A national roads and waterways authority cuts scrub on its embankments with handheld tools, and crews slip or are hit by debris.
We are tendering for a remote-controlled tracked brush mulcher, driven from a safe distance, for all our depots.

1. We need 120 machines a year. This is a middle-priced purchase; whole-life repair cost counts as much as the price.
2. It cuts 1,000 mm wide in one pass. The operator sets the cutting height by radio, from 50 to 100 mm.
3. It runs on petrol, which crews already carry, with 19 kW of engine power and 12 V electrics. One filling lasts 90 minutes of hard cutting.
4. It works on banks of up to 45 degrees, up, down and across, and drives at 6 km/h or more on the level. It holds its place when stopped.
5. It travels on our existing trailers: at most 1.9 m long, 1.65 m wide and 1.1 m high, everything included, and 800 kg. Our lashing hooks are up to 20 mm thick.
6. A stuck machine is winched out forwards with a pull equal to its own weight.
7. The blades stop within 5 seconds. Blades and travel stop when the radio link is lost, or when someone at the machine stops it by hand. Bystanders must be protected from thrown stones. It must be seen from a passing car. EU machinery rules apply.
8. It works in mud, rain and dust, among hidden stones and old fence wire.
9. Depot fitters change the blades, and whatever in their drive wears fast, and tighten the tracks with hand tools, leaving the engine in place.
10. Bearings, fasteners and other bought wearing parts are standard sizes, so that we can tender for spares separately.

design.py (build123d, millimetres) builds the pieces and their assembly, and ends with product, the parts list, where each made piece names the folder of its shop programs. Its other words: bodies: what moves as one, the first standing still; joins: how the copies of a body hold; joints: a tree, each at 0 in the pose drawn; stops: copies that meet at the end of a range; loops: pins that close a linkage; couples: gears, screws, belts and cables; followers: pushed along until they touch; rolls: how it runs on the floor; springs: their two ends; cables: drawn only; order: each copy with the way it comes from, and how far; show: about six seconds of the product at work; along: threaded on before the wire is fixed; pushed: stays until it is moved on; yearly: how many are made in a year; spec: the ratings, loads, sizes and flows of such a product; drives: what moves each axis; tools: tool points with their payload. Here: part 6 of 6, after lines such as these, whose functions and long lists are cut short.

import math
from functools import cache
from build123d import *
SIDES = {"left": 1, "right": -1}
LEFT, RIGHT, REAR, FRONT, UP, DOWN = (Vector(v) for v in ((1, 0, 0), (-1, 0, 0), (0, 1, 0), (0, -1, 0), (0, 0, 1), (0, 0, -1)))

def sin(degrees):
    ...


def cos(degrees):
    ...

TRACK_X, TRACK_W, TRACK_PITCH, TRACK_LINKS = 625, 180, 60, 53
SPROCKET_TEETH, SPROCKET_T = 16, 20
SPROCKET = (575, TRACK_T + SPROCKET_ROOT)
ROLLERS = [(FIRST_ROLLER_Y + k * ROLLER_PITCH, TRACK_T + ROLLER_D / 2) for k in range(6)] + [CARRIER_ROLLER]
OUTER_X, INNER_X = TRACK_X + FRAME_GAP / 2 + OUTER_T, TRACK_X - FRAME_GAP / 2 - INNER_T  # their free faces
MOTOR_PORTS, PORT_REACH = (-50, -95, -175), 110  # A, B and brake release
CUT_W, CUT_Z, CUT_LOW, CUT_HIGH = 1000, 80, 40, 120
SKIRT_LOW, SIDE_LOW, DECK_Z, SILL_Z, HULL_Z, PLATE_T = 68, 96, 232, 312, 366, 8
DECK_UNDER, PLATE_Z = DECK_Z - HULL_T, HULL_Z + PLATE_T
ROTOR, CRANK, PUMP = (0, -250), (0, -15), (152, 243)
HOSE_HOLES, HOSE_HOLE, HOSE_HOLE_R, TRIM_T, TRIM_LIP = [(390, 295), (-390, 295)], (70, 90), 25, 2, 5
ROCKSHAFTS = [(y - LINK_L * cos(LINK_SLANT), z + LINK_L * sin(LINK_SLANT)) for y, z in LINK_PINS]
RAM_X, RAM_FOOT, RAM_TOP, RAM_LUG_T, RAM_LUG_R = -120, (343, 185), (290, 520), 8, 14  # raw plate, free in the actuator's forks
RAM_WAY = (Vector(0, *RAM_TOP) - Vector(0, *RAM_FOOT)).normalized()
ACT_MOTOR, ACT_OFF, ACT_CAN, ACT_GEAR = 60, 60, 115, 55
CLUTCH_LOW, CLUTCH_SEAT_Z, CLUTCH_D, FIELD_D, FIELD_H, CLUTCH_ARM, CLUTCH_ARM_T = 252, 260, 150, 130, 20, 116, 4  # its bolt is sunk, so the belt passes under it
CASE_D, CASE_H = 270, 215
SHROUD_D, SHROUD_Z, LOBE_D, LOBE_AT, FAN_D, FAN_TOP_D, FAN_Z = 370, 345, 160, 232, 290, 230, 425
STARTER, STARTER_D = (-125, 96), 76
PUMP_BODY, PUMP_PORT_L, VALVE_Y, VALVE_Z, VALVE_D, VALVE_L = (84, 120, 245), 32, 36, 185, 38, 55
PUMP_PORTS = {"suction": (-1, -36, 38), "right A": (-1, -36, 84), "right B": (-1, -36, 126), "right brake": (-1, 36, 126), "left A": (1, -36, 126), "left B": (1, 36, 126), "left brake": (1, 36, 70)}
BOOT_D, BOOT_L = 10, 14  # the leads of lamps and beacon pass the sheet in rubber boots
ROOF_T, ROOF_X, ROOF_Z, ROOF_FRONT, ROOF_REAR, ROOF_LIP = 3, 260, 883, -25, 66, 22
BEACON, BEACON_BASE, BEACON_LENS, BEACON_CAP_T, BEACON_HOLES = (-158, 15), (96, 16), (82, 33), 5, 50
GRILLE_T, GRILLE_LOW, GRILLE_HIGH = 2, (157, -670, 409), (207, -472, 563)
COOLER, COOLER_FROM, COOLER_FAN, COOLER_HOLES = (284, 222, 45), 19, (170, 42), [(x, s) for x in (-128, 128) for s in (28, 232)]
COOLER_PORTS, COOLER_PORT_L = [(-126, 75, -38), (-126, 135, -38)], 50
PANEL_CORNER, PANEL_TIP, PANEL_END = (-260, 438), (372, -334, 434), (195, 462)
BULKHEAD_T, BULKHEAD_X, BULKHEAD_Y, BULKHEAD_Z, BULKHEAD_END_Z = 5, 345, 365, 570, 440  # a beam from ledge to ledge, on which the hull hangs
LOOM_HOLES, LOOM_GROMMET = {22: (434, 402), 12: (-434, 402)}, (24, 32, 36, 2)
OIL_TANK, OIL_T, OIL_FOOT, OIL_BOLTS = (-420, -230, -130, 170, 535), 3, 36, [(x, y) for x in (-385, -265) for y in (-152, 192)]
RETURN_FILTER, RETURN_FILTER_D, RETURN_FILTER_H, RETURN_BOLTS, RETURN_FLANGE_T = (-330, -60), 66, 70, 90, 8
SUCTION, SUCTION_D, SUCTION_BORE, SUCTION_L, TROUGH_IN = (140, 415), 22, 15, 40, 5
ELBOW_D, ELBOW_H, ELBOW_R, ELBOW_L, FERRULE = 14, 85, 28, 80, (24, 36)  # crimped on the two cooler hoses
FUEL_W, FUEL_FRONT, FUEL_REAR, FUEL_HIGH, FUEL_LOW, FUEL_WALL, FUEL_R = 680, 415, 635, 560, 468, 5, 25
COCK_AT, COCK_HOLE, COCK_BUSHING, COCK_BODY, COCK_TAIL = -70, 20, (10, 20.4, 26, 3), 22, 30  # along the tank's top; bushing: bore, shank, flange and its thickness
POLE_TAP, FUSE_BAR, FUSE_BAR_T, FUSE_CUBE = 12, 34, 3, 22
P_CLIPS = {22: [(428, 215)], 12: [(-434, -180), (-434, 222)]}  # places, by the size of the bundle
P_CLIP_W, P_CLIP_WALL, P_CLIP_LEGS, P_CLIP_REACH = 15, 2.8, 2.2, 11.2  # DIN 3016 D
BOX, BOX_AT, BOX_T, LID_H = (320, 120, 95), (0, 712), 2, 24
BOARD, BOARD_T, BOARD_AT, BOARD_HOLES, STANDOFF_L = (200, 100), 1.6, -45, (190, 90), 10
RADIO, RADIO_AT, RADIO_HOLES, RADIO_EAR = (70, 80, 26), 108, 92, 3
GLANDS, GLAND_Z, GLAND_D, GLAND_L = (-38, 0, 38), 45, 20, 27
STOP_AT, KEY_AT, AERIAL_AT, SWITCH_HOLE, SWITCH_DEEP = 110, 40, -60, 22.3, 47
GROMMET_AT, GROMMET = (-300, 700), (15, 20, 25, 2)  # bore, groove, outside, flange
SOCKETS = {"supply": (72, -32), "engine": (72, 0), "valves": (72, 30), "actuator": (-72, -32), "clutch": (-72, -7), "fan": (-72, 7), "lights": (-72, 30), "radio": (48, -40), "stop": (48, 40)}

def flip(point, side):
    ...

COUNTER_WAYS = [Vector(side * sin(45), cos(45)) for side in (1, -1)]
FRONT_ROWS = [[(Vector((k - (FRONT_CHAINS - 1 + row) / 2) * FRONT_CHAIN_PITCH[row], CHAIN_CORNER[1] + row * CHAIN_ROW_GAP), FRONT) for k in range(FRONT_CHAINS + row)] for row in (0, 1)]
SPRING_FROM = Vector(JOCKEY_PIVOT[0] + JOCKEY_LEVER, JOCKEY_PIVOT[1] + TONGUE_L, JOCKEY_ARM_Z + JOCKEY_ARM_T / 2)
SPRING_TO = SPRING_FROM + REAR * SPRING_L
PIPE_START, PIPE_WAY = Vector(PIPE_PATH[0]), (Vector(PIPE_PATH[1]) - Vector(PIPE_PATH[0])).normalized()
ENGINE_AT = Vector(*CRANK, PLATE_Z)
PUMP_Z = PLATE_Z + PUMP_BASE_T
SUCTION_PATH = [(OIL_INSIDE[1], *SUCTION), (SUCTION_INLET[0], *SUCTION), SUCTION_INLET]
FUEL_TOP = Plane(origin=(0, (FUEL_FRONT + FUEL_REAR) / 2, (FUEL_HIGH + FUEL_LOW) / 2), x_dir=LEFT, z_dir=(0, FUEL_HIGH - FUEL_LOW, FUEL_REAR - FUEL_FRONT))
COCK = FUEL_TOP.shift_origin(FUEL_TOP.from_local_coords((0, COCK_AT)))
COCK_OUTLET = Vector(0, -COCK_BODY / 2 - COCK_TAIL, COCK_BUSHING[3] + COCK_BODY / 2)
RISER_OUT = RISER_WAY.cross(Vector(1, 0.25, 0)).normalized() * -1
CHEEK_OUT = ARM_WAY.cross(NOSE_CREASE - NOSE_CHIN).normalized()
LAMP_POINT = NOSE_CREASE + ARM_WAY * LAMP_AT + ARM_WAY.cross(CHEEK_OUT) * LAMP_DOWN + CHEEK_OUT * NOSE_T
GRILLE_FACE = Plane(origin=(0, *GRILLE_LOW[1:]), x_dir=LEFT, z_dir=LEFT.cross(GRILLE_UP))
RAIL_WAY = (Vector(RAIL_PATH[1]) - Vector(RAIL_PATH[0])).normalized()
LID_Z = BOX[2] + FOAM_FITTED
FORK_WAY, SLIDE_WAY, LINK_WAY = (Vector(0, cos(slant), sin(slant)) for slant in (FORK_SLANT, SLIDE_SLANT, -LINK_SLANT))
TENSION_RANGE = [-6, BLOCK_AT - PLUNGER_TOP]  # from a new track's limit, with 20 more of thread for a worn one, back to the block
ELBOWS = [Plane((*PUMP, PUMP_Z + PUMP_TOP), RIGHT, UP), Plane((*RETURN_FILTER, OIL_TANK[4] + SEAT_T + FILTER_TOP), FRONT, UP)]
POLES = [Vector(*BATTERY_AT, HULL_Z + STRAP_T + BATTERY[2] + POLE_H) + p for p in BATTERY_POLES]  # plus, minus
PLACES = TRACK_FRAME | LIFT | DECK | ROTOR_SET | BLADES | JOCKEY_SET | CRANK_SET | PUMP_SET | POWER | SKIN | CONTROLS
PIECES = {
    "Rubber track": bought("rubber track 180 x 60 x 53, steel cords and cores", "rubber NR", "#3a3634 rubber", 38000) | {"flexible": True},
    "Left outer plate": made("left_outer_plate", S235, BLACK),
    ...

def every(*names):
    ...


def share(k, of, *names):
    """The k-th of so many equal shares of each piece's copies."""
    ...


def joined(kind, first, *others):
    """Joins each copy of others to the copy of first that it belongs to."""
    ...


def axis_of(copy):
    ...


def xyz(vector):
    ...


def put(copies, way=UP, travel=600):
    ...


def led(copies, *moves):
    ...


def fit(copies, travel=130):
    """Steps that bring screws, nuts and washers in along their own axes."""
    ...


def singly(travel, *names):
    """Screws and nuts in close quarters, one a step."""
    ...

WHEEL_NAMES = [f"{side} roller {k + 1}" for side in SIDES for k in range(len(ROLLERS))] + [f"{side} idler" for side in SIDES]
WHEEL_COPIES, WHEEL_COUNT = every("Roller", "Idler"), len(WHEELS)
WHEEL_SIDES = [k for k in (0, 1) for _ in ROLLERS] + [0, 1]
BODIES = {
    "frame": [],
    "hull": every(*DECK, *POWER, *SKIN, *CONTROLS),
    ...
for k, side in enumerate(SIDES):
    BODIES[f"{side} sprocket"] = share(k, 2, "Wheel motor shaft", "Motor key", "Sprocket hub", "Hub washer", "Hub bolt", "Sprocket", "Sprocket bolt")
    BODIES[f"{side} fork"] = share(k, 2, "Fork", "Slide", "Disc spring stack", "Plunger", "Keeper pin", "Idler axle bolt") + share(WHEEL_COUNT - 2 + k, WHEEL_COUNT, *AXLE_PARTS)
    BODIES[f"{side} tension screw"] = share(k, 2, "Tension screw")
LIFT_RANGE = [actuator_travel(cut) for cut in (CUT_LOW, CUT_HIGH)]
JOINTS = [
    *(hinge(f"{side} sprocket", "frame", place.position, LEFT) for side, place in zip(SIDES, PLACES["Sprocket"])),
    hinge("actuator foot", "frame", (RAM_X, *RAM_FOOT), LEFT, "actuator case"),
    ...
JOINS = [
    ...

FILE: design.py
    *joined("press", "Tank bushing", "Fuel tank", "Fuel cock"),  # the cock's stem swells the bushing in its hole
    *joined("weld", "Side panel", "Hatch nut"),
    *joined("weld", "Exhaust pipe", "Exhaust flange", "Shield post"),
    *joined("press", "Exhaust pipe", "Pipe sleeve"),
    *joined("clamp", "Silencer", "Silencer clamp"),  # it draws the slit inlet shut on the sleeve
    *joined("weld", "Nose", "Left nose arm", "Right nose arm", "Rail foot nut"),
    *joined("weld", "Grille", "Grille nut"),
    *joined("weld", "Roof", "Roof nut"),
    *joined("weld", "Guard base", "Short rib", "Tall rib", "Wing rib"),
    *([rod, rib, "weld"] for rod in every("Long rod", "Rib rod", "Grille bar") for rib in every("Short rib", "Tall rib")),
    *joined("weld", "Long rod", "Wing rib"),
    *joined("weld", "Top rod", "Tall rib"),
    ["Left rail-1", "Right rail-1", "weld"],
    *(pair + ["weld"] for k, side in enumerate(("Left", "Right")) for pair in (
        [f"{side} rail-1", f"Rail foot-{k + 1}"], [f"{side} rail-1", f"Rail tab-{k + 1}"], [f"{side} stay-1", f"Rail tab-{k + 1}"], [f"{side} stay-1", f"Stay plate-{k + 1}"])),
    *joined("weld", "Control box", "Lid bar"),
    *joined("press", "Control box", "Standoff", "Box stud"),  # their heads clinch into the sheet
    *joined("glue", "Lamp", "Lamp lens", "Lamp boot"),  # sealed in by its maker
    *joined("glue", "Box lid", "Lid gasket"),
    *joined("glue", "Fuel strap", "Strap pad"),
    # Threadlocker. Every other screw without a lock nut has it too, though it isn't listed
    *(join for shaft, bolt in (("Wheel motor shaft", "Hub bolt"), ("Spindle", "Spindle bolt"), ("Crankshaft", "Crank bolt"), ("Pump shaft", "Pump pulley bolt"),
                               ("Rockshaft stub", "Cap screw"), ("Link pin", "Pin bolt"), ("Post", "Post bolt")) for join in joined("glue", shaft, bolt)),
]


def wheel_steps(k):
    out = axis_of(WHEEL_COPIES[k])
    near, far = zip(*(share(k, WHEEL_COUNT, f"Wheel bearing {ring} ring") for ring in ("inner", "outer")))
    seals = [put(seal, -axis_of(seal)) for seal in share(k, WHEEL_COUNT, "Wheel seal")]
    return {"group": WHEEL_NAMES[k], "steps": [put(WHEEL_COPIES[k]), put(list(near), -out), put(f"Bearing spacer-{k + 1}", out), put(list(far), out), *seals, put(f"Axle-{k + 1}", -out), put(f"Axle spacer-{k + 1}", out)]}


def track_frame_steps(k, side):
    def own(*names):
        return share(k, 2, *names)

    out = LEFT * SIDES[side]
    fork = [put(own("Fork")), put(own("Slide"), SLIDE_WAY), put(f"@{side} idler", -SLIDE_WAY), *fit(own("Idler axle bolt")), *fit(own("Disc spring stack")), *fit(own("Plunger")), *fit(own("Keeper pin"))]
    frame = [
        put(own("Inner plate")), put(own("Frame boss", "Link stop"), -out), put(own("Saddle", "Screw block", "Frame tie", "Beam nut"), out), put(own("Guide"), -SLIDE_WAY), put(f"@{side} outer plate", out),
        *fit(own("Frame bush")), put(own("Slide pad"), -out), *(led(bolt, out * 28, UP * 300) for bolt in own("Pad bolt")),
        put(f"@{side} roller {len(ROLLERS)}", REAR), *(put(f"@{side} roller {n}", FRONT, 900) for n in range(len(ROLLERS) - 1, 0, -1)),
        *fit(own("Outer axle bolt", "Carrier axle bolt", "Inner axle bolt")),
        put(f"@{side} fork", -SLIDE_WAY), put(own("Tension lock nut"), UP), *fit(own("Tension screw"), 600),
        put(own("Lashing eye", "Access cover"), out), *fit(own("Eye bolt", "Cover bolt", "Frame plug screw")),
        put(own("Wheel motor", "Wheel motor shaft"), -out), *fit(own("Motor bolt")), *fit(own("Motor nut")),
    ]
    plate = [put(f"{side.title()} outer plate-1"), put(own("Eye nut", "Cover nut"), -out)]
    return [{"group": f"{side} outer plate", "steps": plate}, {"group": f"{side} fork", "steps": fork}, {"group": f"{side} track frame", "steps": frame}]


def sprocket_steps(k, out):
    return [put(share(k, 2, "Motor key"), FRONT, 20), put(share(k, 2, "Sprocket hub"), out), led(share(k, 2, "Sprocket"), out * 45, REAR * 400),
            *(put(share(k, 2, name), out) for name in ("Sprocket bolt", "Hub washer", "Hub bolt"))]


def fitted(*names):
    return [step for name in names for step in fit(every(name))]


def each(way, *names):
    return [put(every(name), way) for name in names]


FRONT_STRANDS = sum(map(len, FRONT_ROWS))
CURTAIN = [*each(UP, "Chain rack"), put(every("Chain")[:FRONT_STRANDS], DOWN), *each(LEFT, "Front chain rod"), put(every("Chain")[FRONT_STRANDS:], DOWN), *fit(every("Wing chain rod"), 400), *each(FRONT, "Rack lip"), *each(UP, "Rack spacer")]
SPINDLE = [*each(UP, "Spindle"), *each(LEFT, "Rotor hub key"), put(["Spindle bearing inner ring-1", "Spindle bearing outer ring-1"]), *each(UP, "Spindle spacer", "Spindle housing"),
           put(["Spindle bearing inner ring-2", "Spindle bearing outer ring-2"]), *each(DOWN, "Spindle seal"), *each(LEFT, "Pulley key")]
CUTTER = [*each(UP, "Forestry plate", "Rotor hub"), *each(DOWN, "Lower blade"), *each(UP, "Upper blade"), *fitted("Blade bush", "Blade cup", "Blade bolt", "Blade nut")]
HULL = [
    *each(UP, "Deck top"), *each(DOWN, "Doubler", "Deck wall", "Long rib", "Cross rib", "Counter seat"), put("Hull side-1", LEFT), put("Hull side-2", RIGHT), *each(DOWN, "Skid"), *each(FRONT, "Hood"),
    *each(UP, "Nose nut", "Step wall", "Arch", "Tow lug", "Post", "Idler post", "Spring anchor", "Deck hatch bolt"),
    put(share(0, 2, "Boss"), RIGHT, 40), put(share(1, 2, "Boss"), LEFT, 40), *each(UP, "Ledge", "Tray", "Tank stop"), *each(DOWN, "Fuel strap nut", "Battery nut", "Belt guard nut", "Clutch stay nut"),
    *fitted("Rockshaft bush", "Hull plug screw"), *each(UP, "Grommet"), *each(DOWN, "Belt guard"), *fitted("Belt guard bolt"),
    *each(UP, "Tow sleeve"), *fitted("Tow bolt"), *fit(every("Tow nut"), 40),
    put("@curtain", DOWN), *fitted("Rack bolt", "Rack nut"), *each(DOWN, "Deck hatch"), *fitted("Deck hatch nut"), *each(REAR, "Flap", "Flap strip"), *fitted("Flap bolt", "Flap nut"),
    *(led(blade, -way * 130, DOWN * 300) for blade, way in zip(every("Counter blade"), COUNTER_WAYS)), *fitted("Counter blade bolt"),
    *(led(nut, UP * 28, COUNTER_WAYS[k // 2] * 100, DOWN * 300) for k, nut in enumerate(every("Counter blade nut"))),
    put("@spindle"), *fitted("Housing bolt"), led("@jockey arm", UP * 68, RIGHT * 50, UP * 500), *fitted("Post washer", "Post bolt"), put("@cutter", DOWN), *each(UP, "Rotor pulley"), *fitted("Spindle washer", "Spindle bolt"),
    put(every("Jockey sleeve", "Jockey wheel")), put(every("Back idler sleeve", "Back idler wheel")), *fitted("Jockey bolt", "Back idler bolt"),
    led("Spring nut-1", RIGHT * 60, UP * 400), led("Spring eye bolt-1", FRONT * 150, RIGHT * 60, UP * 400), *fit(["Spring nut-2"]), led("Jockey spring-1", UP * 28, RIGHT * 60, UP * 400),  # left slack until the belt is on
    put("@rockshaft 1", LEFT, 1200), put("@rockshaft 2", LEFT, 1200), *(put(f"@link {k + 1}", axis_of(pin)) for k, pin in enumerate(every("Link pin"))), *fitted("Link cap", "Cap screw"),
]
OIL_TANK_STEPS = [*each(UP, "Oil tank trough"), *fitted("Suction stub"), *each(UP, "Suction tube", "Baffle", "Oil tank hood"),
                  *fitted("Oil socket", "Filter seat", "Drain plug", "Sight glass", "Return filter", "Filter screw"), put("Hose elbow-2")]
POWER_UNIT = [
    *each(UP, "Engine plate", "Bulkhead", "Gallows"), put("@pump base"), {"put": every("Edge trim"), "in_place": "wound"},
    *fitted("Loom grommet", "Pump base washer", "Pump base bolt", "Draw bolt", "Draw nut"), put(every("Pump", "Pump shaft")), *fit(every("Pump bolt"), 300), put("Hose elbow-1"),
    put("Pump key-1", LEFT, 30), *each(DOWN, "Pump pulley"), *fitted("Pump pulley washer", "Pump pulley bolt"),
    put(every("Engine block", "Crankshaft", "Engine shroud", "Air cleaner", "Oil filter")), *fitted("Engine bolt"),
    put("Crank key-1", LEFT, 30), *each(DOWN, "Crank pulley"), {"put": ["Pump belt-1"], "in_place": "wound"},
    put(every("Clutch rotor", "Clutch field"), DOWN), *fitted("Crank bolt"),
    put("@oil tank", RIGHT), *fit(every("Oil tank bolt"), 200), *each(UP, "Large clip", "Small clip"), *fit(every("Clip screw"), 200),
]
GUARD = [*each(UP, "Guard base", "Short rib", "Tall rib", "Wing rib"), *each(LEFT, "Long rod", "Rib rod", "Top rod"), *each(FRONT, "Grille bar")]
EXHAUST = [*each(UP, "Exhaust pipe"), *each(-PIPE_WAY, "Exhaust flange"), *fitted("Shield post"), *each(RISER_OUT, "Pipe shield"), *fitted("Pipe shield screw"), *each(REAR, "Pipe sleeve")]
GRILLE = [*each(UP, "Grille"), *each(REAR, "Grille nut"), put(every("Oil cooler", "Cooler fan"), -GRILLE_FACE.z_dir), *fitted("Cooler screw")]

NOSE = [*each(UP, "Nose"), put("Left nose arm-1", LEFT), put("Right nose arm-1", RIGHT), *each(DOWN, "Rail foot nut"),
        *(put(share(k, 2, "Lamp", "Lamp lens", "Lamp boot"), axis_of(f"Lamp-{k + 1}")) for k in (0, 1)), *fitted("Lamp screw"), *fit(every("Lamp nut"), 20)]
CAGE = [
    *each(UP, "Left rail"), *each(RIGHT, "Right rail"), put("Rail foot-1", -RAIL_WAY), put("Rail foot-2", -flip(RAIL_WAY, -1)), put("Rail tab-1", RIGHT, 100), put("Rail tab-2", LEFT, 100), *each(DOWN, "Left stay", "Right stay", "Stay plate"),
    put("@roof"), *fitted("Roof bolt"),
]
ROOF = [*each(UP, "Roof"), *each(FRONT, "Roof nut"), put(every("Beacon", "Beacon lens", "Beacon cap", "Beacon boot")), *fitted("Beacon screw")]
LID = [*each(UP, "Box lid"), *each(DOWN, "Lid gasket"), *fitted("Stop button", "Key switch", "Aerial", "Switch nut")]
BOX_STEPS = [*each(UP, "Control box"), *fitted("Lid bar"), *each(DOWN, "Standoff"), *each(UP, "Box stud"), *fit(every("Gland")), *fit(every("Gland nut"), 20)]
STRUT_BOLTS = [bolt for bolt, place in zip(every("Panel bolt"), PLACES["Panel bolt"]) if place.position.Y > PANEL_END[0]]
ORDER = [
    *map(wheel_steps, range(WHEEL_COUNT)),
    *(group for k, side in enumerate(SIDES) for group in track_frame_steps(k, side)),
    *({"group": f"rockshaft {k + 1}", "steps": [put(share(k, 2, "Rockshaft")), *fit(share(k, 2, "Rockshaft stub"))]} for k in (0, 1)),
    *({"group": f"link {k + 1}", "steps": [put(share(k, 4, "Link")), *fit(share(k, 4, "Link pin"))]} for k in range(4)),
    *({"group": name, "steps": steps} for name, steps in {
        "beam": [*each(UP, "Cross beam"), put("Beam flange-1", LEFT), put("Beam flange-2", RIGHT), *each(UP, "Actuator lug")],
        "jockey arm": [*each(UP, "Jockey arm", "Jockey hub"), *fitted("Jockey bush")], "pump base": each(UP, "Pump base", "Draw lug"),
        "curtain": CURTAIN, "spindle": SPINDLE, "cutter": CUTTER, "hull": HULL, "oil tank": OIL_TANK_STEPS, "power unit": POWER_UNIT,
        "guard": GUARD, "exhaust": EXHAUST, "grille": GRILLE, "nose": NOSE, "roof": ROOF, "cage": CAGE, "fuel tank": [*each(UP, "Fuel tank", "Filler neck"), *fitted("Tank bushing", "Fuel cock")], "lid": LID, "box": BOX_STEPS,
        "side panel": [*each(UP, "Side panel"), *fitted("Hatch nut", "Panel plug screw")], "silencer": [*each(UP, "Silencer"), *each(FRONT, "Silencer clamp")]}.items()),
    put("@hull"), put("@left track frame", LEFT), put("@right track frame", RIGHT), put("@beam", DOWN), *fit(every("Beam bolt"), 60),
    *each(UP, "Pin washer"), *(led(bolt, axis_of(bolt) * 26, *[FRONT * 130] * (k > 1), UP * 400) for k, bolt in enumerate(every("Pin bolt"))),
    *sprocket_steps(0, LEFT), *sprocket_steps(1, RIGHT),
    put(every("Actuator case", "Actuator rod"), RAM_WAY), put("Actuator bolt-1", LEFT, 60), put("Actuator nut-1", RIGHT, 30),
    put("@power unit"), *fitted("Plate bolt"), put("Actuator bolt-2", LEFT, 60), put("Actuator nut-2", RIGHT, 30),
    {"put": ["Blade belt-1"], "in_place": "wound"},  # belts and tracks are endless, and laid over their wheels while slack
    led("Clutch stay-1", LEFT * 110, UP * 400), *fit(every("Clutch stay bolt"), 200),  # through the hatch, once the belt has gone under the clutch
    *each(LEFT, "Service cover"), *fit(every("Service cover bolt"), 40),
    put("@side panel"), *each(UP, "Slotted guard"), put([bolt for bolt in every("Panel bolt") if bolt not in STRUT_BOLTS]), *each(LEFT, "Hatch"), *fitted("Hatch screw"),
    *each(UP, "Left strut"), put("Strut tie-1", RIGHT, 1100), *each(UP, "Right strut", "Strut tie bolt"), put(STRUT_BOLTS),
    put("Exhaust gasket-1", PIPE_WAY, 60), led("@exhaust", PIPE_WAY * 10, UP * 600), *fit(every("Exhaust bolt"), 30), led("@guard", UP * 20, FRONT * 600), *fit(every("Guard bolt"), 600),
    put("@nose", FRONT), *fitted("Nose bolt"),
    led("@cage", Vector(0, RAIL_WAY.Y, RAIL_WAY.Z) * 50, UP * 600), *fitted("Rail foot bolt"), *singly(40, "Stay bolt"),
    put("@grille", GRILLE_FACE.z_dir), *fitted("Grille screw"), *(led(bolt, DOWN * 98, FRONT * 400) for bolt in every("Grille bolt")),
    put("@silencer", REAR), led(every("Silencer bolt"), DOWN * 25, FRONT * 150, LEFT * 400), *each(REAR, "Silencer shield"), *fit(every("Silencer shield screw"), 20),
    put("@fuel tank"), *each(UP, "Fuel cap", "Strap pad", "Fuel strap"), *fitted("Fuel strap bolt"), *each(UP, "Tank cover"), *fitted("Tank cover screw"),
    *each(UP, "Battery tray", "Battery", "Battery strap", "Terminal fuse"), *fit(every("Battery bolt", "Pole screw"), 200),
    put("@box"), *fitted("Box nut"), *each(UP, "Radio receiver", "Controller board"), *fitted("Radio screw", "Board screw"), put("@lid"), *fitted("Lid screw"),
    {"put": every("Rubber track"), "in_place": "wound"},
]


def cable(d, start, *points, finish="black rubber"):
    """A cable through places on the hull; a pair (point, way) fixes its direction there, and a third entry names another body."""
    stops = [(*stop, "hull")[:3] if isinstance(stop[-1], (Vector, str)) else (stop, None, "hull") for stop in (start, *points)]
    places = [Vector(stop[0]) for stop in stops]
    ways = [stop[1] or (places[k + 1] - places[k]).normalized() + (places[k] - places[k - 1]).normalized() for k, stop in enumerate(stops)]
    return {"d": d, "finish": finish, "through": [[stop[2], xyz(place), xyz(way.normalized())] for stop, place, way in zip(stops, places, ways)]}


def pump_port(name):
    side, y, z = PUMP_PORTS[name]
    return Vector(PUMP[0] + side * (PUMP_BODY[0] / 2 + PUMP_PORT_L), PUMP[1] + y, PUMP_Z + z), LEFT * side


def to_motor(side, port):
    """Down through the engine plate, and in a free bow to a port of the wheel motor."""
    x, y = Vector(HOSE_HOLES[0]).X + (18, 8, -22)[port], HOSE_HOLES[0][1] + (-26, 2, 22)[port]
    return ((side * x, y, PLATE_Z), DOWN), ((side * (INNER_X + MOTOR_PORTS[port]), SPROCKET[0] - PORT_REACH, SPROCKET[1]), REAR, "frame")


def cooler_port(k):
    return GRILLE_FACE.from_local_coords(Vector(COOLER_PORTS[k]) - UP * GRILLE_T) + REAR * COOLER_PORT_L, REAR


def socket(name, aside=0):
    x, y = SOCKETS[name]
    return (BOX_AT[0] + BOARD_AT + x, BOX_AT[1] + y + aside, HULL_Z + STANDOFF_L + BOARD_T), DOWN


def to_board(side, gland, name, aside=0, above=0):
    """Through a gland of the control box to a socket of the board."""
    y, z = BOX_AT[1] + GLANDS[gland] + aside, HULL_Z + GLAND_Z + above
    return ((side * (BOX[0] / 2 + GLAND_L + 4), y, z), RIGHT * side), ((side * (BOX[0] / 2 - 10), y, z), RIGHT * side), socket(name, aside)


def pole(k, way):
    return POLES[k] + way * 7 + DOWN * 3, way


def grommet(d, aside, above):
    x, z = LOOM_HOLES[d]
    return x + aside, BULKHEAD_Y - BULKHEAD_T / 2, z + above


def clipped(d, aside, above, way=REAR):
    """Through the P-clips of this size and on through the bulkhead, so far off their middle."""
    points = [(x + aside, y, PLATE_Z + d / 2 + P_CLIP_WALL + above) for x, y in P_CLIPS[d]] + [grommet(d, aside, above)]
    return [(point, way) for point in points][::round(way.Y)]


def right_trunk(aside, above):
    """Between oil tank and side guard to the rear."""
    (x, _, z), _ = (points := clipped(12, aside, above))[0]
    return *points, (x + 10, 560, z + 4)


def on_crankcase(angle, z):
    return ENGINE_AT + Vector(cos(angle), sin(angle)) * (CASE_D / 2) + UP * z, -Vector(cos(angle), sin(angle))


def contact(x, side):
    return Vector(BOX_AT[0] + x, BOX_AT[1] + side * 8, HULL_Z + LID_Z + BOX_T - SWITCH_DEEP + 12)


def lamp_lead(side):
    return flip(LAMP_POINT - CHEEK_OUT * BOOT_L, side), -flip(CHEEK_OUT, side)


def elbow(k):
    return ELBOWS[k].from_local_coords((ELBOW_L, 0, ELBOW_H)), -ELBOWS[k].x_dir


RED = "#b3261e rubber"
HOSES = [
    cable(20, pump_port("left A"), (350, 244, 478), *to_motor(1, 0)),
    cable(20, pump_port("left B"), (345, 292, 474), *to_motor(1, 1)),
    cable(12, pump_port("left brake"), (328, 297, 434), *to_motor(1, 2)),
    cable(20, pump_port("right A"), (-120, 192, 466), (-312, 236, 478), *to_motor(-1, 0)),
    cable(20, pump_port("right B"), (-120, 200, 508), (-325, 275, 484), *to_motor(-1, 1)),
    cable(12, pump_port("right brake"), (-120, 342, 480), (-312, 294, 446), *to_motor(-1, 2)),
    cable(26, (Vector(SUCTION_PATH[0]) + LEFT * SUCTION_L, LEFT), (pump_port("suction")[0], LEFT)),
    cable(18, cooler_port(1), (-158, -398, 430), (-255, -318, 432), (-305, -235, 520), (-295, -150, 650), (-250, 20, 690), (-190, 180, 690), (-60, 243, 728), elbow(0)),
    cable(18, cooler_port(0), (-205, -398, 412), (-305, -325, 445), (-350, -268, 560), (-343, -236, 670), elbow(1)),
    cable(10, (COCK.from_local_coords(COCK_OUTLET), -COCK.y_dir), (-25, 300, 612), (ENGINE_AT + Vector(-0.6, 0.8) * (SHROUD_D / 2) + UP * 240, Vector(0.6, -0.8))),
    # In the tank: a pick-up hose whose weighted end follows the fuel into either corner
    cable(10, (COCK.from_local_coords(DOWN * COCK_TAIL), -COCK.z_dir), (50, 460, 420), ((190, 505, HULL_Z + FUEL_WALL + 6), LEFT + REAR * 0.2), ((FUEL_W / 2 - FUEL_R, FUEL_TOP.origin.Y, HULL_Z + FUEL_WALL + 6), LEFT)),
]
# Supply: one rail, 12 V, from the battery (300 A for starting), which the engine's coil charges with 26 A through the starter lead.
# The starter hangs on the battery. All else comes through the 40 A fuse on the plus pole, and each branch has its own fuse on the board.
# Key and stop button lie in series behind 2 A, and feed the controller, the receiver and, through the receiver's stop contact, the safety relay.
# The controller drops that relay too if it reads back a clutch or valve lead that is live unbidden. The relay feeds every drive:
#   track motors    four proportional pump valves, 1.2 A each, two at a time, and the brake release valve, 1.5 A: 7.5 A fuse, high-side switches, valve loom
#   blade clutch    4.2 A, braked when off: 7.5 A fuse, high-side switch, clutch lead
#   lift actuator   15 A: 20 A fuse, two reversing relays, actuator lead
#   engine          run enable and start signal: 2 A fuse, high-side switches; set speed, speed and oil pressure to and from its own unit: engine loom
# Not behind the relay, on high-side switches and dead with the key off: cooler fan, 5 A on a 7.5 A fuse, and lamps and beacon, 2.2 A on 3 A.
# No two sockets of the board are alike.
LEADS = [
    cable(10, pole(0, FRONT), *clipped(22, 5.2, 2.4, FRONT), (410, 140, 425), (250, 135, 480), (90, 140, 500), (-25, 136, 500), (ENGINE_AT + Vector(*STARTER, 125) + Vector(cos(30), sin(30)) * (STARTER_D / 2), -Vector(cos(30), sin(30))), finish=RED),
    cable(10, pole(1, RIGHT), (372, 597, 474), (382, 465, 420), *clipped(22, -4.6, 2.6, FRONT), (390, 138, 396), (200, 125, 412), on_crankcase(45, 60)),
    cable(5.5, (POLES[0] + Vector(-FUSE_BAR, FUSE_CUBE / 2, FUSE_BAR_T - FUSE_CUBE / 2), REAR), (386, 592, 450), (345, 660, 436), (270, 679, 424), *to_board(1, 0, "supply", 3), finish=RED),
    cable(5.5, pole(1, REAR), (395, 680, 452), (300, 668, 412), *to_board(1, 0, "supply", -3)),
    cable(8, (on_crankcase(25, 90)[0], Vector(cos(25), sin(25))), (260, 75, 430), (405, 100, 390), *clipped(22, 0, -6.3), (385, 445, 380), (370, 640, 383), (310, 706, 402), *to_board(1, 1, "engine")),
    cable(8, ((PUMP[0] + PUMP_BODY[0] / 2 + VALVE_L, PUMP[1] + VALVE_Y, PUMP_Z + VALVE_Z), LEFT), (370, 340, 578), (378, 520, 525), (375, 690, 470), (300, 748, 420), *to_board(1, 2, "valves")),
    cable(7, (Vector(RAM_X - ACT_OFF - ACT_MOTOR / 2 - 3, *RAM_FOOT) + RAM_WAY * 45, RIGHT, "actuator case"), ((-290, 520, 310), REAR), (-304, 650, 322), ((GROMMET_AT[0], GROMMET_AT[1] - 3.4, HULL_Z), UP), *to_board(-1, 0, "actuator")),
    cable(6, ((CRANK[0], CRANK[1] + FIELD_D / 2 + 16, CLUTCH_LOW + 10), REAR), (-20, 230, 285), (-50, 420, 312), (-200, 600, 335), (-290, 685, 335), ((GROMMET_AT[0], GROMMET_AT[1] + 3.8, HULL_Z), UP), *to_board(-1, 1, "clutch", -3.2)),
    cable(6, (GRILLE_FACE.from_local_coords((0, COOLER_FROM + COOLER[1] / 2, -GRILLE_T - COOLER[2] - COOLER_FAN[1])), -GRILLE_FACE.z_dir), (-45, -490, 385), (-270, -470, 398), (-335, -410, 398), (-370, -276, 385), (-421, -222, 383),
          *right_trunk(2.8, 0), (-380, 705, 405), *to_board(-1, 1, "fan", 3.2)),
    cable(5, lamp_lead(-1), (-322, -620, 310), (-335, -520, 365), (-352, -440, 398), (-358, -340, 383), (-386, -276, 379), (-430, -230, 379), *right_trunk(-2.1, -2.6), (-388, 725, 402), *to_board(-1, 2, "lights", -3, -2)),
    cable(5, lamp_lead(1), (270, -610, 315), (0, -545, 350), (-260, -505, 375), (-328, -440, 406), (-345, -340, 397), (-386, -274, 391), (-430, -228, 387), *right_trunk(-2.1, 2.6), (-395, 738, 404), *to_board(-1, 2, "lights", 3, -2)),
    cable(5, ((*BEACON, ROOF_Z - BOOT_L), DOWN), (-184, 15, 846), (-255, 18, 842), (-310, 35, 775), (-305, 120, 650), (-420, 230, 560), (-445, 305, 440), (grommet(12, 3, 7), REAR), (-410, 540, 420), (-375, 725, 425), *to_board(-1, 2, "lights", 0, 3.6)),
    cable(4, ((BOX_AT[0] + RADIO_AT - RADIO[0] / 2, BOX_AT[1] - 22, HULL_Z + 26), RIGHT), (38, 686, 402), socket("radio")),
    cable(3, ((BOX_AT[0] + AERIAL_AT, BOX_AT[1], HULL_Z + LID_Z + BOX_T - 13), DOWN), (-35, 694, 436), (70, 668, 440), ((BOX_AT[0] + RADIO_AT, BOX_AT[1] - 22, HULL_Z + STANDOFF_L + RADIO[2]), DOWN)),
    cable(2, (contact(STOP_AT, 1), REAR), (85, 756, 440), (20, 756, 425), socket("stop", 2), finish=RED),
    cable(2, (contact(STOP_AT, -1), FRONT), (75, 690, 445), (contact(KEY_AT, -1), REAR), finish=RED),
    cable(2, (contact(KEY_AT, 1), REAR), (15, 742, 420), socket("stop", -2), finish=RED),
]

product = {
    "name": "Remote-controlled tracked brush mulcher",
    "yearly": 120,
    "pieces": PIECES,
    "bodies": BODIES,
    "joins": JOINS,
    "joints": JOINTS,
    "loops": [
        {"between": ["front rocker", "hull"], "at": xyz((0, *ROCKSHAFTS[0])), "axis": xyz(LEFT)},
        {"between": ["actuator rod", "hull"], "at": [RAM_X, *RAM_TOP], "axis": xyz(LEFT)},
    ],
    "couples": [
        {"follows": "rotor", "drive": "crank", "between": ["Rotor pulley-1", "Clutch rotor-1"], "belt": "Blade belt-1"},  # the clutch is engaged; off, it brakes the rotor
        {"follows": "jockey wheel", "drive": "crank", "between": ["Jockey wheel-1", "Clutch rotor-1"], "belt": "Blade belt-1"},
        {"follows": "back idler", "drive": "crank", "between": ["Back idler wheel-1", "Clutch rotor-1"], "belt": "Blade belt-1", "crossed": True},
        {"follows": "pump", "drive": "crank", "between": ["Pump pulley-1", "Crank pulley-1"], "belt": "Pump belt-1"},
        *({"follows": name, "drive": f"{list(SIDES)[k]} sprocket", "between": [copy, f"Sprocket-{k + 1}"], "belt": f"Rubber track-{k + 1}"} for name, copy, k in zip(WHEEL_NAMES, WHEEL_COPIES, WHEEL_SIDES)),
    ],
    "followers": [{"joint": f"{side} fork", "between": share(k, 2, "Plunger", "Tension screw"), "pushed": True} for k, side in enumerate(SIDES)],  # the track pushes it back
    "stops": [{"joint": f"{side} fork", "at": TENSION_RANGE[1], "between": share(k, 2, "Plunger", "Screw block")} for k, side in enumerate(SIDES)],
    "springs": [{"copy": "Jockey spring-1", "from": ["jockey arm", xyz(SPRING_FROM)], "to": ["hull", xyz(SPRING_TO)]}],
    "rolls": {"along": xyz(FRONT), "wheels": []},
    "drives": [
        *({"joint": f"{side} sprocket", "by": share(k, 2, "Wheel motor", "Wheel motor shaft"), "rated": 450, "peak": 630, "speed": 730, "brake": True} for k, side in enumerate(SIDES)),
        {"joint": "lift", "by": ["Actuator case-1", "Actuator rod-1"], "rated": 10000, "peak": 10000, "speed": 5, "brake": True},
        {"joint": "crank", "by": ["Engine block-1", "Crankshaft-1"], "rated": 50, "peak": 55, "speed": 21600},
    ],
    "tools": [{"on": "Forestry plate-1", "at": [*ROTOR, CUT_Z], "payload_kg": 0}],
    "cables": HOSES + LEADS,
    "order": ORDER,
    "show": [
        {"light": True, "move": {"lift": LIFT_RANGE[1], "crank": 360}, "seconds": 1},
        {"move": {"lift": LIFT_RANGE[0], "crank": 1080}, "seconds": 1.5},
        {"move": {"left sprocket": 360, "right sprocket": 360, "roll": SPROCKET_TEETH * TRACK_PITCH, "crank": 3240}, "seconds": 2.5, "steady": True},
        {"move": {"lift": 0, "crank": 3960}, "seconds": 1},
    ],
    "spec": {
        "size": [1700, 1430, 940], "grams": 650000, "volts": 12,
        "flows": [{"of": "oil", "bar": 0, "in": [*RETURN_FILTER, SUCTION[1] - 5], "out": [OIL_TANK[1] + SUCTION_L / 2, *SUCTION], "bore": 12}],
        "loads": [*({"joint": f"{side} sprocket", "newton_metres": 630} for side in SIDES), {"joint": "rotor", "newton_metres": 115}, {"on": "Tow sleeve-1", "newtons": 6400, "way": xyz(FRONT)}],
    },
}
